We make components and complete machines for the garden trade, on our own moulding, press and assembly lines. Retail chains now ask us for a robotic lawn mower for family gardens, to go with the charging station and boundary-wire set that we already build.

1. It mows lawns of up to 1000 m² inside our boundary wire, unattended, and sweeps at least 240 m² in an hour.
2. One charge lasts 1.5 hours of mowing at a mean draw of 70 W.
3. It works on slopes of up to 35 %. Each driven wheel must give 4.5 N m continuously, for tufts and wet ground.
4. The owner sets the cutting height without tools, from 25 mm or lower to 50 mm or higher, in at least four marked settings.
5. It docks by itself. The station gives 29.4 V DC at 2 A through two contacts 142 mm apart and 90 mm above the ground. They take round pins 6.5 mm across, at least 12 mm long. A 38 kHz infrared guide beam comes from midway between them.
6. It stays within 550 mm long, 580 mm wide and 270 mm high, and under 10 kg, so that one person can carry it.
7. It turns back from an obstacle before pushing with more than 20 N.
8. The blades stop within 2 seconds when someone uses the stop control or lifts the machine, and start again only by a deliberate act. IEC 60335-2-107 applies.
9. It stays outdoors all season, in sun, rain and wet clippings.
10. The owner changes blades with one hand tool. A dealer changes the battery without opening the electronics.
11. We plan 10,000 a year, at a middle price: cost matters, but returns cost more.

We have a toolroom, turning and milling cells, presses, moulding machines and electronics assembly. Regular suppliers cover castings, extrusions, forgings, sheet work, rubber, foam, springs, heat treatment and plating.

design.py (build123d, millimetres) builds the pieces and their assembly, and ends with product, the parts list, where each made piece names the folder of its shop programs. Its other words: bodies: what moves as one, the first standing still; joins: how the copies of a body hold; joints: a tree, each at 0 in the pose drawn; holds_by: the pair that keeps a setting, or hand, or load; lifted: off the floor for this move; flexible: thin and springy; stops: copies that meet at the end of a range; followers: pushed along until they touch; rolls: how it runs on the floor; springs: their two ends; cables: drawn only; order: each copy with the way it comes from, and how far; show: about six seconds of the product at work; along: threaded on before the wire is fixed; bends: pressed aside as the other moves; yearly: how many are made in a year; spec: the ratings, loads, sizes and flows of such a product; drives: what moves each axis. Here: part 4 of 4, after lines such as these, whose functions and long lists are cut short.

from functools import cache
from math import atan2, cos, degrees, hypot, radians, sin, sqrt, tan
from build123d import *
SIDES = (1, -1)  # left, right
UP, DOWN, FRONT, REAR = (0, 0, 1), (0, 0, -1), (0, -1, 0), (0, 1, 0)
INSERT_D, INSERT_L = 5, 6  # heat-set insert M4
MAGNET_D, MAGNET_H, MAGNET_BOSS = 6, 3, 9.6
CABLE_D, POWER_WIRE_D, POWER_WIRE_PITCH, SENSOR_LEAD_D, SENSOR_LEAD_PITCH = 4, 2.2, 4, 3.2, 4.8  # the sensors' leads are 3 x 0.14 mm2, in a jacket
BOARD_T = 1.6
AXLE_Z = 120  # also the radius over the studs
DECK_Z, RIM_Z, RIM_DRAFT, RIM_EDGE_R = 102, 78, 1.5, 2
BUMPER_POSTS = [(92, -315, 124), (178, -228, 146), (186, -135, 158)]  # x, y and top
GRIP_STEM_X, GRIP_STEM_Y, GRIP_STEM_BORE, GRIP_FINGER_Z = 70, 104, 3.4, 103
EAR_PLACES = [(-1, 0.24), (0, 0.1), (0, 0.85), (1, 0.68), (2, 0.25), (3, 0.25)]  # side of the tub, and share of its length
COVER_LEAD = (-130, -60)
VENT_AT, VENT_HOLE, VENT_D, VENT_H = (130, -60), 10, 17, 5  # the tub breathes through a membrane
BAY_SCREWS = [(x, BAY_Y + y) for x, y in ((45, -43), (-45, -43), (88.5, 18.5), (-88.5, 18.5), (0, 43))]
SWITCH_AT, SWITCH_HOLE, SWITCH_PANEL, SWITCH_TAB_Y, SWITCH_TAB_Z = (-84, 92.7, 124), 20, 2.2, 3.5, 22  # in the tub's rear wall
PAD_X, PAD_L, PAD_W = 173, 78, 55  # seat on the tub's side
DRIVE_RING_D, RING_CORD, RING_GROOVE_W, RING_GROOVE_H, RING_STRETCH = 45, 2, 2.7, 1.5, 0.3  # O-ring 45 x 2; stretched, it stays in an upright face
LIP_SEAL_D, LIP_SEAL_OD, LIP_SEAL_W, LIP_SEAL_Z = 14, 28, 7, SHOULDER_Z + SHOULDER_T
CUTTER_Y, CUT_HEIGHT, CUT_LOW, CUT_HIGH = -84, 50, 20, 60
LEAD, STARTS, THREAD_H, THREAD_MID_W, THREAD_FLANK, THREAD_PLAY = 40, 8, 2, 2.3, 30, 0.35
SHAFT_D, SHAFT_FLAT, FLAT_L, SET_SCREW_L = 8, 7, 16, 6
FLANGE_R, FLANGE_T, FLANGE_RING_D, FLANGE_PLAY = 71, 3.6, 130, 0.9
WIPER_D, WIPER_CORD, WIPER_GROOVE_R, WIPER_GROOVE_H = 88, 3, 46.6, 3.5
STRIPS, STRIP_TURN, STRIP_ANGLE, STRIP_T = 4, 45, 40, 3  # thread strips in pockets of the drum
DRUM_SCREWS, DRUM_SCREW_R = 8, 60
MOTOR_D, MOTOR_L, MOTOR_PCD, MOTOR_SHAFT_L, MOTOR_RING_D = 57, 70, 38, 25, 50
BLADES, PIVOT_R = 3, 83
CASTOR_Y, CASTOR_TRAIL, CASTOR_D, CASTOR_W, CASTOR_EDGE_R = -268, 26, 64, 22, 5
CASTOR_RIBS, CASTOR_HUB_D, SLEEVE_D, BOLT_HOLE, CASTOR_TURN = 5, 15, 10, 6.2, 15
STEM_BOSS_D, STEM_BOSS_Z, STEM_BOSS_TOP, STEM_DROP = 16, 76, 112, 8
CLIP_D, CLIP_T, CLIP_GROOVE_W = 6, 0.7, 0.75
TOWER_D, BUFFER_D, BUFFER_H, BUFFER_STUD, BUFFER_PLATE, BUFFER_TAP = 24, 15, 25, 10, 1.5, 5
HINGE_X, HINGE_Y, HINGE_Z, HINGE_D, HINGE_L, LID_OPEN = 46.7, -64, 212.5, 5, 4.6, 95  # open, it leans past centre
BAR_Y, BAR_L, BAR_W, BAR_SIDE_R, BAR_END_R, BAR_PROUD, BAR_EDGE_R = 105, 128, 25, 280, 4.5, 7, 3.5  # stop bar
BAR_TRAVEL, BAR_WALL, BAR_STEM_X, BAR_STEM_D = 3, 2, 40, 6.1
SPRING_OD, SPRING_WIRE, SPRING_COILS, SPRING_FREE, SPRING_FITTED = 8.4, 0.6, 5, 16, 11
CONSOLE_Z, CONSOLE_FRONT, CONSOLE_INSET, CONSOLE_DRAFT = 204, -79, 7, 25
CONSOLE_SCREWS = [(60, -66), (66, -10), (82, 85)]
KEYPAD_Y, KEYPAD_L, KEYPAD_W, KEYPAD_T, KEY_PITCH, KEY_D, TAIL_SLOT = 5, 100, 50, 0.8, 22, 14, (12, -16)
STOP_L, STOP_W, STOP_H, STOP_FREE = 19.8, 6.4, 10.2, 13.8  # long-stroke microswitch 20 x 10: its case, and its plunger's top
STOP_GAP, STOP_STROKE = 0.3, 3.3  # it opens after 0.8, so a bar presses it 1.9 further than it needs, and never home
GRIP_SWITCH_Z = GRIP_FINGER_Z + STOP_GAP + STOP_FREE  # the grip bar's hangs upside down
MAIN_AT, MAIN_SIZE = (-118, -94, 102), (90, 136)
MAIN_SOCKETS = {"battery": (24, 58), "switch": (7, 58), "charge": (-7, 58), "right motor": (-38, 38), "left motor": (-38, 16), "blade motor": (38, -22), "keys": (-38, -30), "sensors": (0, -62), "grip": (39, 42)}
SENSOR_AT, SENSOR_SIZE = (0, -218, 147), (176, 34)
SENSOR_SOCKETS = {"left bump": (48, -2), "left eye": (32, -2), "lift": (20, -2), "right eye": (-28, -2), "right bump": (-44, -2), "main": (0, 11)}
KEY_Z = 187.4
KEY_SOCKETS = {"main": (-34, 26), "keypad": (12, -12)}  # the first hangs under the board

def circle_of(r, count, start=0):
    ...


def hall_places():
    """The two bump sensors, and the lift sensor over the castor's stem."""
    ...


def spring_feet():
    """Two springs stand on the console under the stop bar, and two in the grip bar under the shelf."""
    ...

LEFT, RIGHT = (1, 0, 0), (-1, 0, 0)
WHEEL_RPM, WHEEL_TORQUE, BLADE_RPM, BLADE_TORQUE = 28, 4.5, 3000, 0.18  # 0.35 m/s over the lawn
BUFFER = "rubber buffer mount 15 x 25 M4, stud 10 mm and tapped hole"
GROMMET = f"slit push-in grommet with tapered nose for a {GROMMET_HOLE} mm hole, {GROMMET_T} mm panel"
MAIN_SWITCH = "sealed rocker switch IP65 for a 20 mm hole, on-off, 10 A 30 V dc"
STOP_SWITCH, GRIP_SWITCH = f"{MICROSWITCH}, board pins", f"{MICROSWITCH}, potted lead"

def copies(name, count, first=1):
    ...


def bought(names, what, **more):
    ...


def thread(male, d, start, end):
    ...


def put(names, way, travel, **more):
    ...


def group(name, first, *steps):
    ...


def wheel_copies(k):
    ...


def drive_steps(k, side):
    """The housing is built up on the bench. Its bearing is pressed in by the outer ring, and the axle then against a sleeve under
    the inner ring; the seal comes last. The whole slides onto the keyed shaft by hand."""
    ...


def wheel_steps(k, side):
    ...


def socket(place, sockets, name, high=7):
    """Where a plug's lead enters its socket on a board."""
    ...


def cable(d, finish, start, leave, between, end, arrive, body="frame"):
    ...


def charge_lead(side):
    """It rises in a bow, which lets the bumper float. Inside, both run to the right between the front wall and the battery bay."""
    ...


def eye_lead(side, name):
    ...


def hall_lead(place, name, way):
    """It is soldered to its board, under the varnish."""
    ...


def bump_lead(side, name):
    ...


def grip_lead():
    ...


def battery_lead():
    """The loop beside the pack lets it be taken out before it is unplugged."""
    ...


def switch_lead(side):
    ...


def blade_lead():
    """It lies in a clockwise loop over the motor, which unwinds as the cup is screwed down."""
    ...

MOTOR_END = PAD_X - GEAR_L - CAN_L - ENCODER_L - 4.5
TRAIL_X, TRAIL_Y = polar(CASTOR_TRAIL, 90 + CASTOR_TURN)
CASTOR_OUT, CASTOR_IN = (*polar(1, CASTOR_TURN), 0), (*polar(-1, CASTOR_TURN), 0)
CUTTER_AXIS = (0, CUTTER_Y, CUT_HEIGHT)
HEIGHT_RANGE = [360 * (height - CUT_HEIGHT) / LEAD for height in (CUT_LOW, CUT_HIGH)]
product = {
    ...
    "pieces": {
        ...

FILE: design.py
        **bought("Battery", "lithium-ion battery pack 7S2P 18650, 25.9 V 5.2 Ah, with protection board, thermistor and three-pole socket", material="cells in PVC sleeve", finish="blue plastic", grams=720),
        **bought("Main switch", MAIN_SWITCH, material="pa6", finish="black plastic", grams=4.1),
        **bought("Main switch rocker", MAIN_SWITCH, material="pc", finish="black plastic", grams=1.6),
        **bought("Stop switch", STOP_SWITCH, material="pbt", finish="black plastic", grams=1.4),
        **bought("Stop switch plunger", STOP_SWITCH, material="pbt", finish="red plastic", grams=0.03),
        **bought("Grip switch", GRIP_SWITCH, material="pbt", finish="black plastic", grams=1.4),
        **bought("Grip switch plunger", GRIP_SWITCH, material="pbt", finish="red plastic", grams=0.03),
        **bought("Display", "character LCD module 1602, 16 x 2, 80 x 36, 5 V, with pin header", material="glass and epoxy board", finish="dark green", grams=34),
        **bought("Keypad", "membrane keypad 4 x 2 keys, 100 x 50, self-adhesive, with flat tail of eight tracks at 1 mm pitch, two of them for the start key alone", material="PET", finish="#30343a plastic", grams=6),
        **bought("Docking eye", "infrared receiver 38 kHz, 5 V, with daylight filter and gain control, potted, with three-core lead", material="epoxy", finish="#8d9299 plastic", grams=0.6),
        **bought("Vent", f"snap-in pressure vent with ePTFE membrane and seal, for a {VENT_HOLE} mm hole, IP67", material="pa6", finish="black plastic", grams=1.3),
        **bought("Ring terminal", "bare ring terminal 2.5 mm2, M4", material="copper, tinned", finish="tin", grams=1.2),
        **bought("Buffer foot", BUFFER, material="zinc steel", finish="zinc steel", grams=2.5, threads=[thread(False, 4, (0, 0, 0), (0, 0, BUFFER_TAP))]),
        **bought("Buffer rubber", BUFFER, material="rubber, 45 shore a", finish="black rubber", grams=4.4, flexible=True),
        **bought("Buffer head", BUFFER, material="zinc steel", finish="zinc steel", grams=2.9, threads=[thread(True, 4, (0, 0, BUFFER_H), (0, 0, BUFFER_H + BUFFER_STUD))]),
        **bought("Bearing inner ring, Bearing outer ring", "BEARING 6902"),
        **bought("Shaft circlip", "external circlip DIN 471 15 x 1", material="spring steel", finish="blackened steel", grams=0.7),
        **bought("Bore circlip", "internal circlip DIN 472 28 x 1.2", material="spring steel", finish="blackened steel", grams=1.8),
        **bought("Shaft seal", f"rotary shaft seal {LIP_SEAL_D} x {LIP_SEAL_OD} x {LIP_SEAL_W}, type AS, nbr", material="rubber", finish="black rubber", grams=6),
        **bought("Castor bush", "flanged plain bush 8 x 10 x 10, flange 15, plastic", material="acetal with solid lubricant", finish="dark grey plastic", grams=0.55),
        **bought("Castor sleeve", "round spacer M6 x 26, bore 6.2, outside 10, stainless steel", material="stainless steel 304", finish="stainless steel", grams=10),
        **bought("Cover seal", "closed-cell EPDM sponge cord 3 mm, joined to a ring", material="EPDM foam, closed cell", finish="black foam", grams=4),
        **{f"{name} grommet": {"bought": f"{GROMMET}, for {what}", "material": "rubber EPDM", "finish": "black rubber", "grams": 1.9, "flexible": True}
           for name, what in (("Cover", f"one cable {CABLE_D} mm"), ("Bay", "three wires"), ("Left", "four leads"), ("Right", "three leads"), ("Rear", f"one lead {SENSOR_LEAD_D} mm"))},
        **bought("Drive O-ring, Housing O-ring", f"ORING {DRIVE_RING_D}x{RING_CORD}"),
        **bought("Motor O-ring", f"ORING {MOTOR_RING_D}x{RING_CORD}"),
        **bought("Flange O-ring", f"ORING {FLANGE_RING_D}x{RING_CORD}"),
        **bought("Wiper O-ring", f"ORING {WIPER_D}x{WIPER_CORD}"),  # greased
        **bought("Lift magnet, Bump magnet, Lid magnet, Catch magnet", f"MAGNET {MAGNET_D}x{MAGNET_H}"),  # the lift magnet is set north pole up, for its Hall switch
        **bought("Disc insert, Shell insert", f"INSERT M4x{INSERT_L}"),
        **bought("Cover screw", "TAPPING 4.2x16", finish="stainless steel"),
        **bought("Battery lid screw, Housing screw, Drum screw, Shield screw", "TAPPING 4.2x13", finish="stainless steel"),
        **bought("Board screw, Dome screw, Console screw, Key board screw, Bar screw, Grip screw, Bumper screw, Nose screw", "TAPPING 2.9x9.5", finish="stainless steel"),
        **bought("Switch screw", "TAPPING 2.2x13", finish="stainless steel"),
        # Every metric screw, the blades' own too, carries a patch of thread lock that its name leaves out
        **bought("Blade motor screw, Disc screw, Buffer screw", "ISO7380 M4x8", finish="stainless steel"),
        **bought("Gearbox screw, Hub screw", "ISO7380 M4x10", finish="stainless steel"),
        **bought("Wheel screw", "ISO7380 M6x16", finish="stainless steel"),
        **bought("Castor bolt", "ISO7380 M6x40", finish="stainless steel"),
        **bought("Hub set screw", f"ISO4026 M5x{SET_SCREW_L}", finish="stainless steel"),
        **bought("Castor nut", "ISO7040 M6", finish="stainless steel"),
        **bought("Pin nut, Terminal nut", "ISO4032 M4", finish="stainless steel"),
        **bought("Stem clip", f"DIN6799 {CLIP_D}"),
        **bought("Bar washer, Grip washer", "large washer ISO7093 M3, 9 x 0.8, stainless steel", material="stainless steel 304", finish="stainless steel", grams=0.35),
        **bought("Hub washer, Buffer washer", "large washer ISO7093 M4, 12 x 1, stainless steel", material="stainless steel 304", finish="stainless steel", grams=0.8),
        **bought("Wheel washer", "large washer ISO7093 M6, 18 x 1.6, stainless steel", material="stainless steel 304", finish="stainless steel", grams=2.8),
    },
    "bodies": {
        "frame": ["Chassis-1"],
        "left wheel": wheel_copies(1),
        "right wheel": wheel_copies(2),
        "carriage": ["Motor cup-1", "Motor O-ring-1", "Blade motor-1", "Blade shield-1", *copies("Blade motor screw", 4), *copies("Shield screw", 4)],
        "cutter": ["Blade motor shaft-1", "Blade hub-1", "Hub set screw-1", "Hub washer-1", "Hub screw-1", "Blade disc-1", *copies("Disc screw", BLADES), *copies("Disc insert", BLADES), *copies("Blade screw", BLADES)],
        **{f"blade {k + 1}": [f"Blade-{k + 1}"] for k in range(BLADES)},
        "castor": ["Castor fork-1", "Castor stem-1", "Stem clip-1", "Lift magnet-1", "Castor sleeve-1", "Castor bolt-1", "Castor nut-1"],
        "castor wheel": ["Castor wheel-1"],
        "lid": ["Lid-1", *copies("Lid magnet", 2)],
        "stop bar": ["Stop bar-1", *copies("Bar washer", 2), *copies("Bar screw", 2)],
        "stop plunger": ["Stop switch plunger-1"],
        "grip bar": ["Grip bar-1", *copies("Grip washer", 2), *copies("Grip screw", 2)],
        "grip plunger": ["Grip switch plunger-1"],
        "rocker": ["Main switch rocker-1"],
    },
    "joins": [
        *[[f"{a}-{k}", f"{b}-{k}", how] for k in (1, 2) for a, b, how in (
            ("Tread", "Wheel", "overmould"), ("Hub cap", "Wheel", "snap"), ("Bearing inner ring", "Axle", "press"), ("Bearing outer ring", "Bearing housing", "press"), ("Shaft seal", "Bearing housing", "press"),
            ("Shaft key", "Gear shaft", "press"), ("Shaft circlip", "Axle", "snap"), ("Bore circlip", "Bearing housing", "snap"))],
        *[[copy, "Chassis-1", "press"] for copy in copies("Castor bush", 2)],
        ["Battery pad-1", "Chassis-1", "glue"],
        *[[copy, "Bumper-1", "glue"] for copy in copies("Docking eye", 2)],
        *[[copy, "Chassis-1", "snap"] for copy in ["Main switch-1", "Bay grommet-1", "Left grommet-1", "Right grommet-1", "Rear grommet-1"]],
        ["Cover grommet-1", "Inner cover-1", "snap"],
        ["Vent-1", "Inner cover-1", "snap"],
        ["Battery gasket-1", "Battery lid-1", "glue"],
        *[[copy, "Blade disc-1", "press"] for copy in copies("Disc insert", BLADES)],  # knurled and set by heat
        ["Drum cap-1", "Height drum-1", "weld"],  # ultrasonic; the ridge that melts away is left out
        ["Castor stem-1", "Castor fork-1", "stake"],
        ["Stem clip-1", "Castor stem-1", "snap"],
        ["Lift magnet-1", "Castor stem-1", "glue"],
        *[[copy, "Shell-1", "press"] for copy in copies("Shell insert", 4)],  # knurled and set by heat
        *[[copy, "Shell-1", "glue"] for copy in copies("Bump magnet", 2)],
        *[[copy, "Lid-1", "glue"] for copy in copies("Lid magnet", 2)],
        *[[copy, "Console-1", "glue"] for copy in ["Display pane-1", "Keypad-1", "Console gasket-1", *copies("Catch magnet", 2)]],
        *[[copy, "Key board-1", "solder"] for copy in ("Display-1", "Stop switch-1")],
    ],
    "joints": [
        {"name": "left wheel", "type": "hinge", "on": "frame", "moves": "left wheel", "at": (PAD_X, 0, AXLE_Z), "axis": LEFT},
        {"name": "right wheel", "type": "hinge", "on": "frame", "moves": "right wheel", "at": (-PAD_X, 0, AXLE_Z), "axis": LEFT},
        # The leaf marks the steps; most of the hold is the wiper ring's friction
        {"name": "cutting height", "type": "screw", "on": "frame", "moves": "carriage", "at": CUTTER_AXIS, "axis": UP, "pitch": LEAD, "range": HEIGHT_RANGE, "holds_by": ["Detent leaf-1", "Motor cup-1"]},
        {"name": "cutter", "type": "hinge", "on": "carriage", "moves": "cutter", "at": CUTTER_AXIS, "axis": UP},
        *[{"name": f"blade {k + 1}", "type": "hinge", "on": "cutter", "moves": f"blade {k + 1}", "at": (x, CUTTER_Y + y, CUT_HEIGHT), "axis": UP} for k, (x, y) in enumerate(circle_of(PIVOT_R, BLADES))],
        # The mower's weight keeps the stem up; it drops by its own when the nose is lifted
        {"name": "castor", "type": "turn-slide", "on": "frame", "moves": "castor", "at": (0, CASTOR_Y, STEM_BOSS_Z), "axis": UP, "range": {"slide": [-STEM_DROP, 0]}, "holds_by": "load", "lifted": True},
        {"name": "castor wheel", "type": "hinge", "on": "castor", "moves": "castor wheel", "at": (TRAIL_X, CASTOR_Y + TRAIL_Y, CASTOR_D / 2), "axis": CASTOR_OUT},
        {"name": "lid", "type": "hinge", "on": "frame", "moves": "lid", "at": (0, HINGE_Y, HINGE_Z), "axis": LEFT, "range": [0, LID_OPEN], "holds_by": "hand"},  # two pairs of magnets keep it shut
        {"name": "stop bar", "type": "slide", "on": "frame", "moves": "stop bar", "at": (0, BAR_Y, CONSOLE_Z), "axis": DOWN, "range": [0, BAR_TRAVEL]},
        {"name": "stop plunger", "type": "slide", "on": "frame", "moves": "stop plunger", "at": (0, BAR_Y, KEY_Z + BOARD_T + STOP_FREE), "axis": DOWN, "range": [0, STOP_STROKE]},
        {"name": "grip bar", "type": "slide", "on": "frame", "moves": "grip bar", "at": (0, GRIP_STEM_Y, DECK_Z), "axis": UP, "range": [0, BAR_TRAVEL]},
        {"name": "grip plunger", "type": "slide", "on": "frame", "moves": "grip plunger", "at": (0, GRIP_STEM_Y, GRIP_SWITCH_Z - STOP_FREE), "axis": UP, "range": [0, STOP_STROKE]},
        {"name": "main switch", "type": "hinge", "on": "frame", "moves": "rocker", "at": SWITCH_AT, "axis": RIGHT, "range": [0, 20], "holds_by": ["Main switch-1", "Main switch rocker-1"]},
    ],
    "drives": [
        {"joint": "left wheel", "by": ["Gearbox-1", "Gear shaft-1"], "rated": WHEEL_TORQUE, "peak": 2 * WHEEL_TORQUE, "speed": 6 * WHEEL_RPM},
        {"joint": "right wheel", "by": ["Gearbox-2", "Gear shaft-2"], "rated": WHEEL_TORQUE, "peak": 2 * WHEEL_TORQUE, "speed": 6 * WHEEL_RPM},
        {"joint": "cutter", "by": ["Blade motor-1", "Blade motor shaft-1"], "rated": BLADE_TORQUE, "peak": 0.3, "speed": 6 * BLADE_RPM},
    ],
    "stops": [
        {"joint": "cutting height", "at": HEIGHT_RANGE[0], "between": ["Motor cup-1", "Height drum-1"]},
        {"joint": "cutting height", "at": HEIGHT_RANGE[1], "between": ["Blade shield-1", "Chassis-1"]},
        {"joint": "castor.slide", "at": 0, "between": ["Castor stem-1", "Castor bush-1"]},
        {"joint": "castor.slide", "at": -STEM_DROP, "between": ["Stem clip-1", "Castor bush-2"]},
        {"joint": "lid", "at": 0, "between": ["Lid-1", "Shell-1"]},
        {"joint": "lid", "at": LID_OPEN, "between": ["Lid-1", "Dome front-1"]},
        {"joint": "stop bar", "at": 0, "between": ["Bar washer-1", "Console-1"]},
        {"joint": "stop bar", "at": BAR_TRAVEL, "between": ["Stop bar-1", "Console-1"]},
        {"joint": "grip bar", "at": 0, "between": ["Grip washer-1", "Chassis-1"]},
        {"joint": "grip bar", "at": BAR_TRAVEL, "between": ["Grip bar-1", "Chassis-1"]},
    ],
    "followers": [{"joint": f"{name.lower()} plunger", "between": [f"{name} switch plunger-1", f"{name} bar-1"], "toward": -1} for name in ("Stop", "Grip")],
    "bends": [["Detent leaf-1", "Motor cup-1"]],
    "springs": [{"copy": f"Stop spring-{k}", "from": [below, (x, y, z)], "to": [above, (x, y, z + SPRING_FITTED)]}
                for k, ((x, y, z), (below, above)) in enumerate(zip(spring_feet(), 2 * [("frame", "stop bar")] + 2 * [("grip bar", "frame")]), 1)],
    "rolls": {"along": FRONT, "wheels": [["left wheel", "Tread-1"], ["right wheel", "Tread-2"], ["castor wheel", "Castor wheel-1"]]},
    # Rails
    #   PACK     25.9 V (29.4 V full), 2.7 A when mowing and 9.5 A at most: from the battery, by three wires of which one is the thermistor's, through the 10 A fuse
    #   VBAT     the same, behind the main switch and its two wires
    #   VMOT     the same, 5.2 A rated: behind the stop relay (10 A), which closes only when a resistor has filled the capacitors
    #   +12V     20 mA of 100: from VBAT, for the blade's driver
    #   +5V      0.3 A of 3 A: from VBAT or the dock by the LM2596, for controller and encoders; 3.3 V from it for the motion sensor
    #   +5V_OUT  0.2 A, through a 0.5 A fuse: for sensors, key board and stop circuit. The battery's voltage never leaves the tub but for its bay
    #   DOCK     29.4 V, 2 A: from the charging pins by the two charge leads, through a 3 A fuse, a shunt, a switch and a diode, into the pack.
    #            The controller holds the switch on between 0 and 45 C in the pack, until the current has fallen to 0.2 A
    # Loads and inputs
    #   Wheel motors   1.2 A, limited to 2.4 A: a DRV8871 each; the six-core lead (XH, 3 A) also brings back the encoder.
    #                  There is no brake: the bridge shorts the winding while it has power, and after that only the gear's friction holds
    #   Blade motor    2.8 A, held to 4.5 A pulse by pulse: an MC33035 and three MOSFET pairs over a shunt; the nine-core lead (VH, 10 A) also brings back
    #                  the Hall sensors and the thermistor, by which the controller rests a hot motor. The lower three short the windings to brake it, once the upper are off, also with the relay open
    #   Stop circuit   the relay's coil (5 V, 72 mA) lies behind the stop bar's switch, by the keys lead, and the grip bar's, by the grip lead:
    #                  either cuts all three motors and brakes the blade. The controller leaves the relay open until a key is pressed
    #   Latch          a flip-flop on the main board, which holds the blade driver's brake input on. Either bar, lift, tilt and switching on trip it, without the controller.
    #                  Only the start key resets it, by its own core in the keys lead, and not while anything still trips it
    #   Lift, tilt     the Hall board over the castor's stem, by the lift and sensor leads, and a ball switch on the main board: either brakes the blade.
    #                  The motion sensor on the main board tells the controller when one wheel is lifted
    #   Bump           a bump board under each of the shell's two magnets, by the bump and sensor leads, to the controller's analogue inputs.
    #                  It turns the mower back when bumper or shell has shifted 1.5 mm, at about 14 N, and stops it when the shell is lifted
    #   Boundary, dock two coils on the sensor board, to the analogue inputs, and two eyes on their leads, to logic inputs, all by the sensor lead
    #   Display, keys  and the clock: on the key board, by I2C in the keys lead; the keypad's flat tail plugs into that board
    # Each lead ends at the mouth of its socket; the plugs and receptacles on the leads are left out
    "cables": [
        *battery_lead(),
        *[switch_lead(s) for s in SIDES],
        # The motors' leads are long enough to draw a drive out of the tub's side and unplug it there
        cable(CABLE_D, "black plastic", (-MOTOR_END, 0, AXLE_Z), LEFT, [(-17, -4, 122), (-11, -17, 132), (-22, -27, 144), (-66, -27, 141), (-110, -21, 134), (-140, -28, 136), (-153, -49, 129)], socket(MAIN_AT, MAIN_SOCKETS, "right motor"), DOWN),
        cable(CABLE_D, "black plastic", (MOTOR_END, 0, AXLE_Z), RIGHT, [(16, 6, 120), (11, 22, 120), (24, 37, 120), (66, 42, 120), (82, 50, 120), (83, 67, 121), (66, 77, 122), (0, 76, 126), (-55, 58, 136), (-80, 25, 145), (-92, -10, 147), (-103, -50, 145), (-120, -82, 141), (-146, -84, 136)],
              socket(MAIN_AT, MAIN_SOCKETS, "left motor"), DOWN),
        blade_lead(),
        *[charge_lead(s) for s in SIDES],
        eye_lead(1, "left eye"), eye_lead(-1, "right eye"),
        bump_lead(1, "left bump"), bump_lead(-1, "right bump"),
        hall_lead(hall_places()[-1], "lift", [(2, -281, 141), (10, -285, 146), (20, -284, 141)]),
        grip_lead(),
        cable(CABLE_D, "grey plastic", socket(SENSOR_AT, SENSOR_SOCKETS, "main"), UP, [(-2, -204, 165), (-11, -192, 169), (-30, -169, 154), (-58, -152, 133), (-100, -154, 129)], socket(MAIN_AT, MAIN_SOCKETS, "sensors"), DOWN),
        # The loop on the inner cover lets the shell be lifted before it is unplugged
        cable(CABLE_D, "grey plastic", socket(MAIN_AT, MAIN_SOCKETS, "keys"), UP, [(-151, -109, 126), (-138, -78, 128), *[(*COVER_LEAD, z) for z in (146, 154, 160)], (-127, -47, 176), (-120, 0, 168), (-105, 45, 162), (-80, 66, 161), (-52, 58, 160.5), (-38, 40, 162), (-34, 28, 170)],
              (*KEY_SOCKETS["main"], KEY_Z - 8), UP),
        # The keypad's tail lies in a loop, so that it is plugged in before the board is screwed on
        cable(0.4, "grey plastic", (*TAIL_SLOT, CONSOLE_Z), DOWN, [(TAIL_SLOT[0], y, z) for y, z in ((-14.5, 200.6), (-9, 199.8), (6, 199.8), (20, 199.8), (25.5, 196.5), (20, 193.2), (2, 193), (-4, 190.6))],
              (KEY_SOCKETS["keypad"][0], KEY_SOCKETS["keypad"][1] + 4, KEY_Z + BOARD_T + 1), FRONT),
    ],
    "order": [
        {"put": ["Chassis-1"]},
        put("Castor bush-1", DOWN, 15), put("Castor bush-2", UP, 15),
        put(["Left grommet-1", "Right grommet-1"], FRONT, 10), put("Rear grommet-1", REAR, 10), put("Bay grommet-1", UP, 10),
        put(["Main switch-1", "Main switch rocker-1"], REAR, 30),
        group("grip bar", "Grip bar-1", put(copies("Stop spring", 2, 3), UP, 25)), put("@grip bar", DOWN, 40), put(copies("Grip washer", 2), UP, 8), put(copies("Grip screw", 2), UP, 14),
        put(["Grip switch-1", "Grip switch plunger-1"], REAR, 15), put(copies("Switch screw", 2), REAR, 18),
        group("cup", "Motor cup-1", put("Motor O-ring-1", UP, 90), put(["Blade motor-1", "Blade motor shaft-1"], UP, 110), put(copies("Blade motor screw", 4), DOWN, 12),
              put("Blade hub-1", DOWN, 25), put("Hub set screw-1", LEFT, 10), put("Hub washer-1", DOWN, 8), put("Hub screw-1", DOWN, 14)),
        group("cutting unit", "Height drum-1", put(copies("Thread strip", STRIPS), UP, 70), put("@cup", UP, 110, lead=LEAD, at=CUTTER_AXIS), put("Detent leaf-1", UP, 70),
              put("Drum cap-1", UP, 10), put("Wiper O-ring-1", DOWN, 45)),
        put("Flange O-ring-1", UP, 70), put("@cutting unit", UP, 120), put(copies("Drum screw", DRUM_SCREWS), DOWN, 20),
        *drive_steps(1, 1), *drive_steps(2, -1),
        put("Battery pad-1", DOWN, 55), put("Battery-1", DOWN, 55),
        group("battery lid", "Battery lid-1", put("Battery gasket-1", UP, 12)), put("@battery lid", DOWN, 25), put(copies("Battery lid screw", len(BAY_SCREWS)), DOWN, 18),
        group("castor", "Castor fork-1", put("Castor stem-1", UP, 15),
              group("castor wheel", "Castor wheel-1", put("Castor sleeve-1", CASTOR_OUT, 30)), put("@castor wheel", DOWN, 50), put("Castor bolt-1", CASTOR_IN, 45), put("Castor nut-1", CASTOR_OUT, 12)),
        put("@castor", DOWN, 60), put("Stem clip-1", FRONT, 14), put("Lift magnet-1", UP, 12),
        put(["Main board-1", "Sensor board-1", "Hall board-1", *copies("Bump board", 2)], UP, 65), put(copies("Board screw", 15), UP, 14),
        group("cover", "Inner cover-1", put("Cover seal-1", DOWN, 15), put("Vent-1", UP, 10)),
        put("@cover", UP, 25), put("Cover grommet-1", UP, 10), put(copies("Cover screw", 2 * len(EAR_PLACES)), UP, 20),
        group("key board", "Key board-1", put("Display-1", UP, 10), put(["Stop switch-1", "Stop switch plunger-1"], UP, 10)),
        group("console", "Console-1", put(["Display pane-1", "Keypad-1", *copies("Catch magnet", 2)], UP, 10), put(copies("Stop spring", 2), UP, 15), put("Stop bar-1", UP, 30),
              put(copies("Bar washer", 2), DOWN, 8), put(copies("Bar screw", 2), DOWN, 14), put("Console gasket-1", DOWN, 20), put("@key board", DOWN, 20), put(copies("Key board screw", 4), DOWN, 14)),
        group("lid", "Lid-1", put(copies("Lid magnet", 2), DOWN, 15)),
        group("top", "Shell-1", put(copies("Shell insert", 4), DOWN, 12), put(copies("Bump magnet", 2), DOWN, 10),
              *[put([f"Buffer {part}-{k}" for part in ("foot", "rubber", "head")], DOWN, 15) for k in (1, 2, 3, 4)],
              put("@console", UP, 25), put(copies("Console screw", 2 * len(CONSOLE_SCREWS)), DOWN, 14), put("@lid", UP, 45), put("Dome front-1", UP, 35), put(copies("Dome screw", 3), DOWN, 14)),
        put("@top", UP, 90), put(copies("Buffer washer", 4), DOWN, 70), put(copies("Buffer screw", 4), DOWN, 70),
        # The bumper's leads are plugged in before the cover is shut; it waits on the jig under its place
        group("bumper", "Bumper-1", put(copies("Charging pin", 2), FRONT, 25), put(copies("Pin nut", 2), REAR, 12), put(copies("Ring terminal", 2), REAR, 10), put(copies("Terminal nut", 2), REAR, 8),
              put(copies("Docking eye", 2), REAR, 10), put("Nose cover-1", DOWN, 10), put(copies("Nose screw", 2), DOWN, 14)),
        put("@bumper", DOWN, 25), put(copies("Bumper screw", 2 * len(BUMPER_POSTS)), DOWN, 90),
        put("Blade shield-1", DOWN, 35), put(copies("Shield screw", 4), DOWN, 35),
        group("disc", "Blade disc-1", put(copies("Disc insert", BLADES), DOWN, 10), put(copies("Blade", BLADES), DOWN, 8), put(copies("Blade screw", BLADES), DOWN, 12)),
        put("@disc", DOWN, 20), put(copies("Disc screw", BLADES), DOWN, 15),
        *wheel_steps(1, 1), *wheel_steps(2, -1),
    ],
    "show": [
        {"move": {"lid": LID_OPEN - 5}, "seconds": 0.8},
        {"move": {"lid": 0, "cutting height": -180, "castor.turn": -CASTOR_TURN}, "seconds": 0.8},
        {"move": {"roll": 600, "cutter": 3600}, "seconds": 3.5, "steady": True},
        {"move": {"stop bar": BAR_TRAVEL}, "seconds": 0.4},
        {"move": {"stop bar": 0}, "seconds": 0.4},
    ],
    "spec": {
        "grams": 8900,
        "volts": 25.9, "watts": 70, "run_hours": 1.5,
        "loads": [{"joint": f"{side} wheel", "newton_metres": WHEEL_TORQUE} for side in ("left", "right")],
    },
}
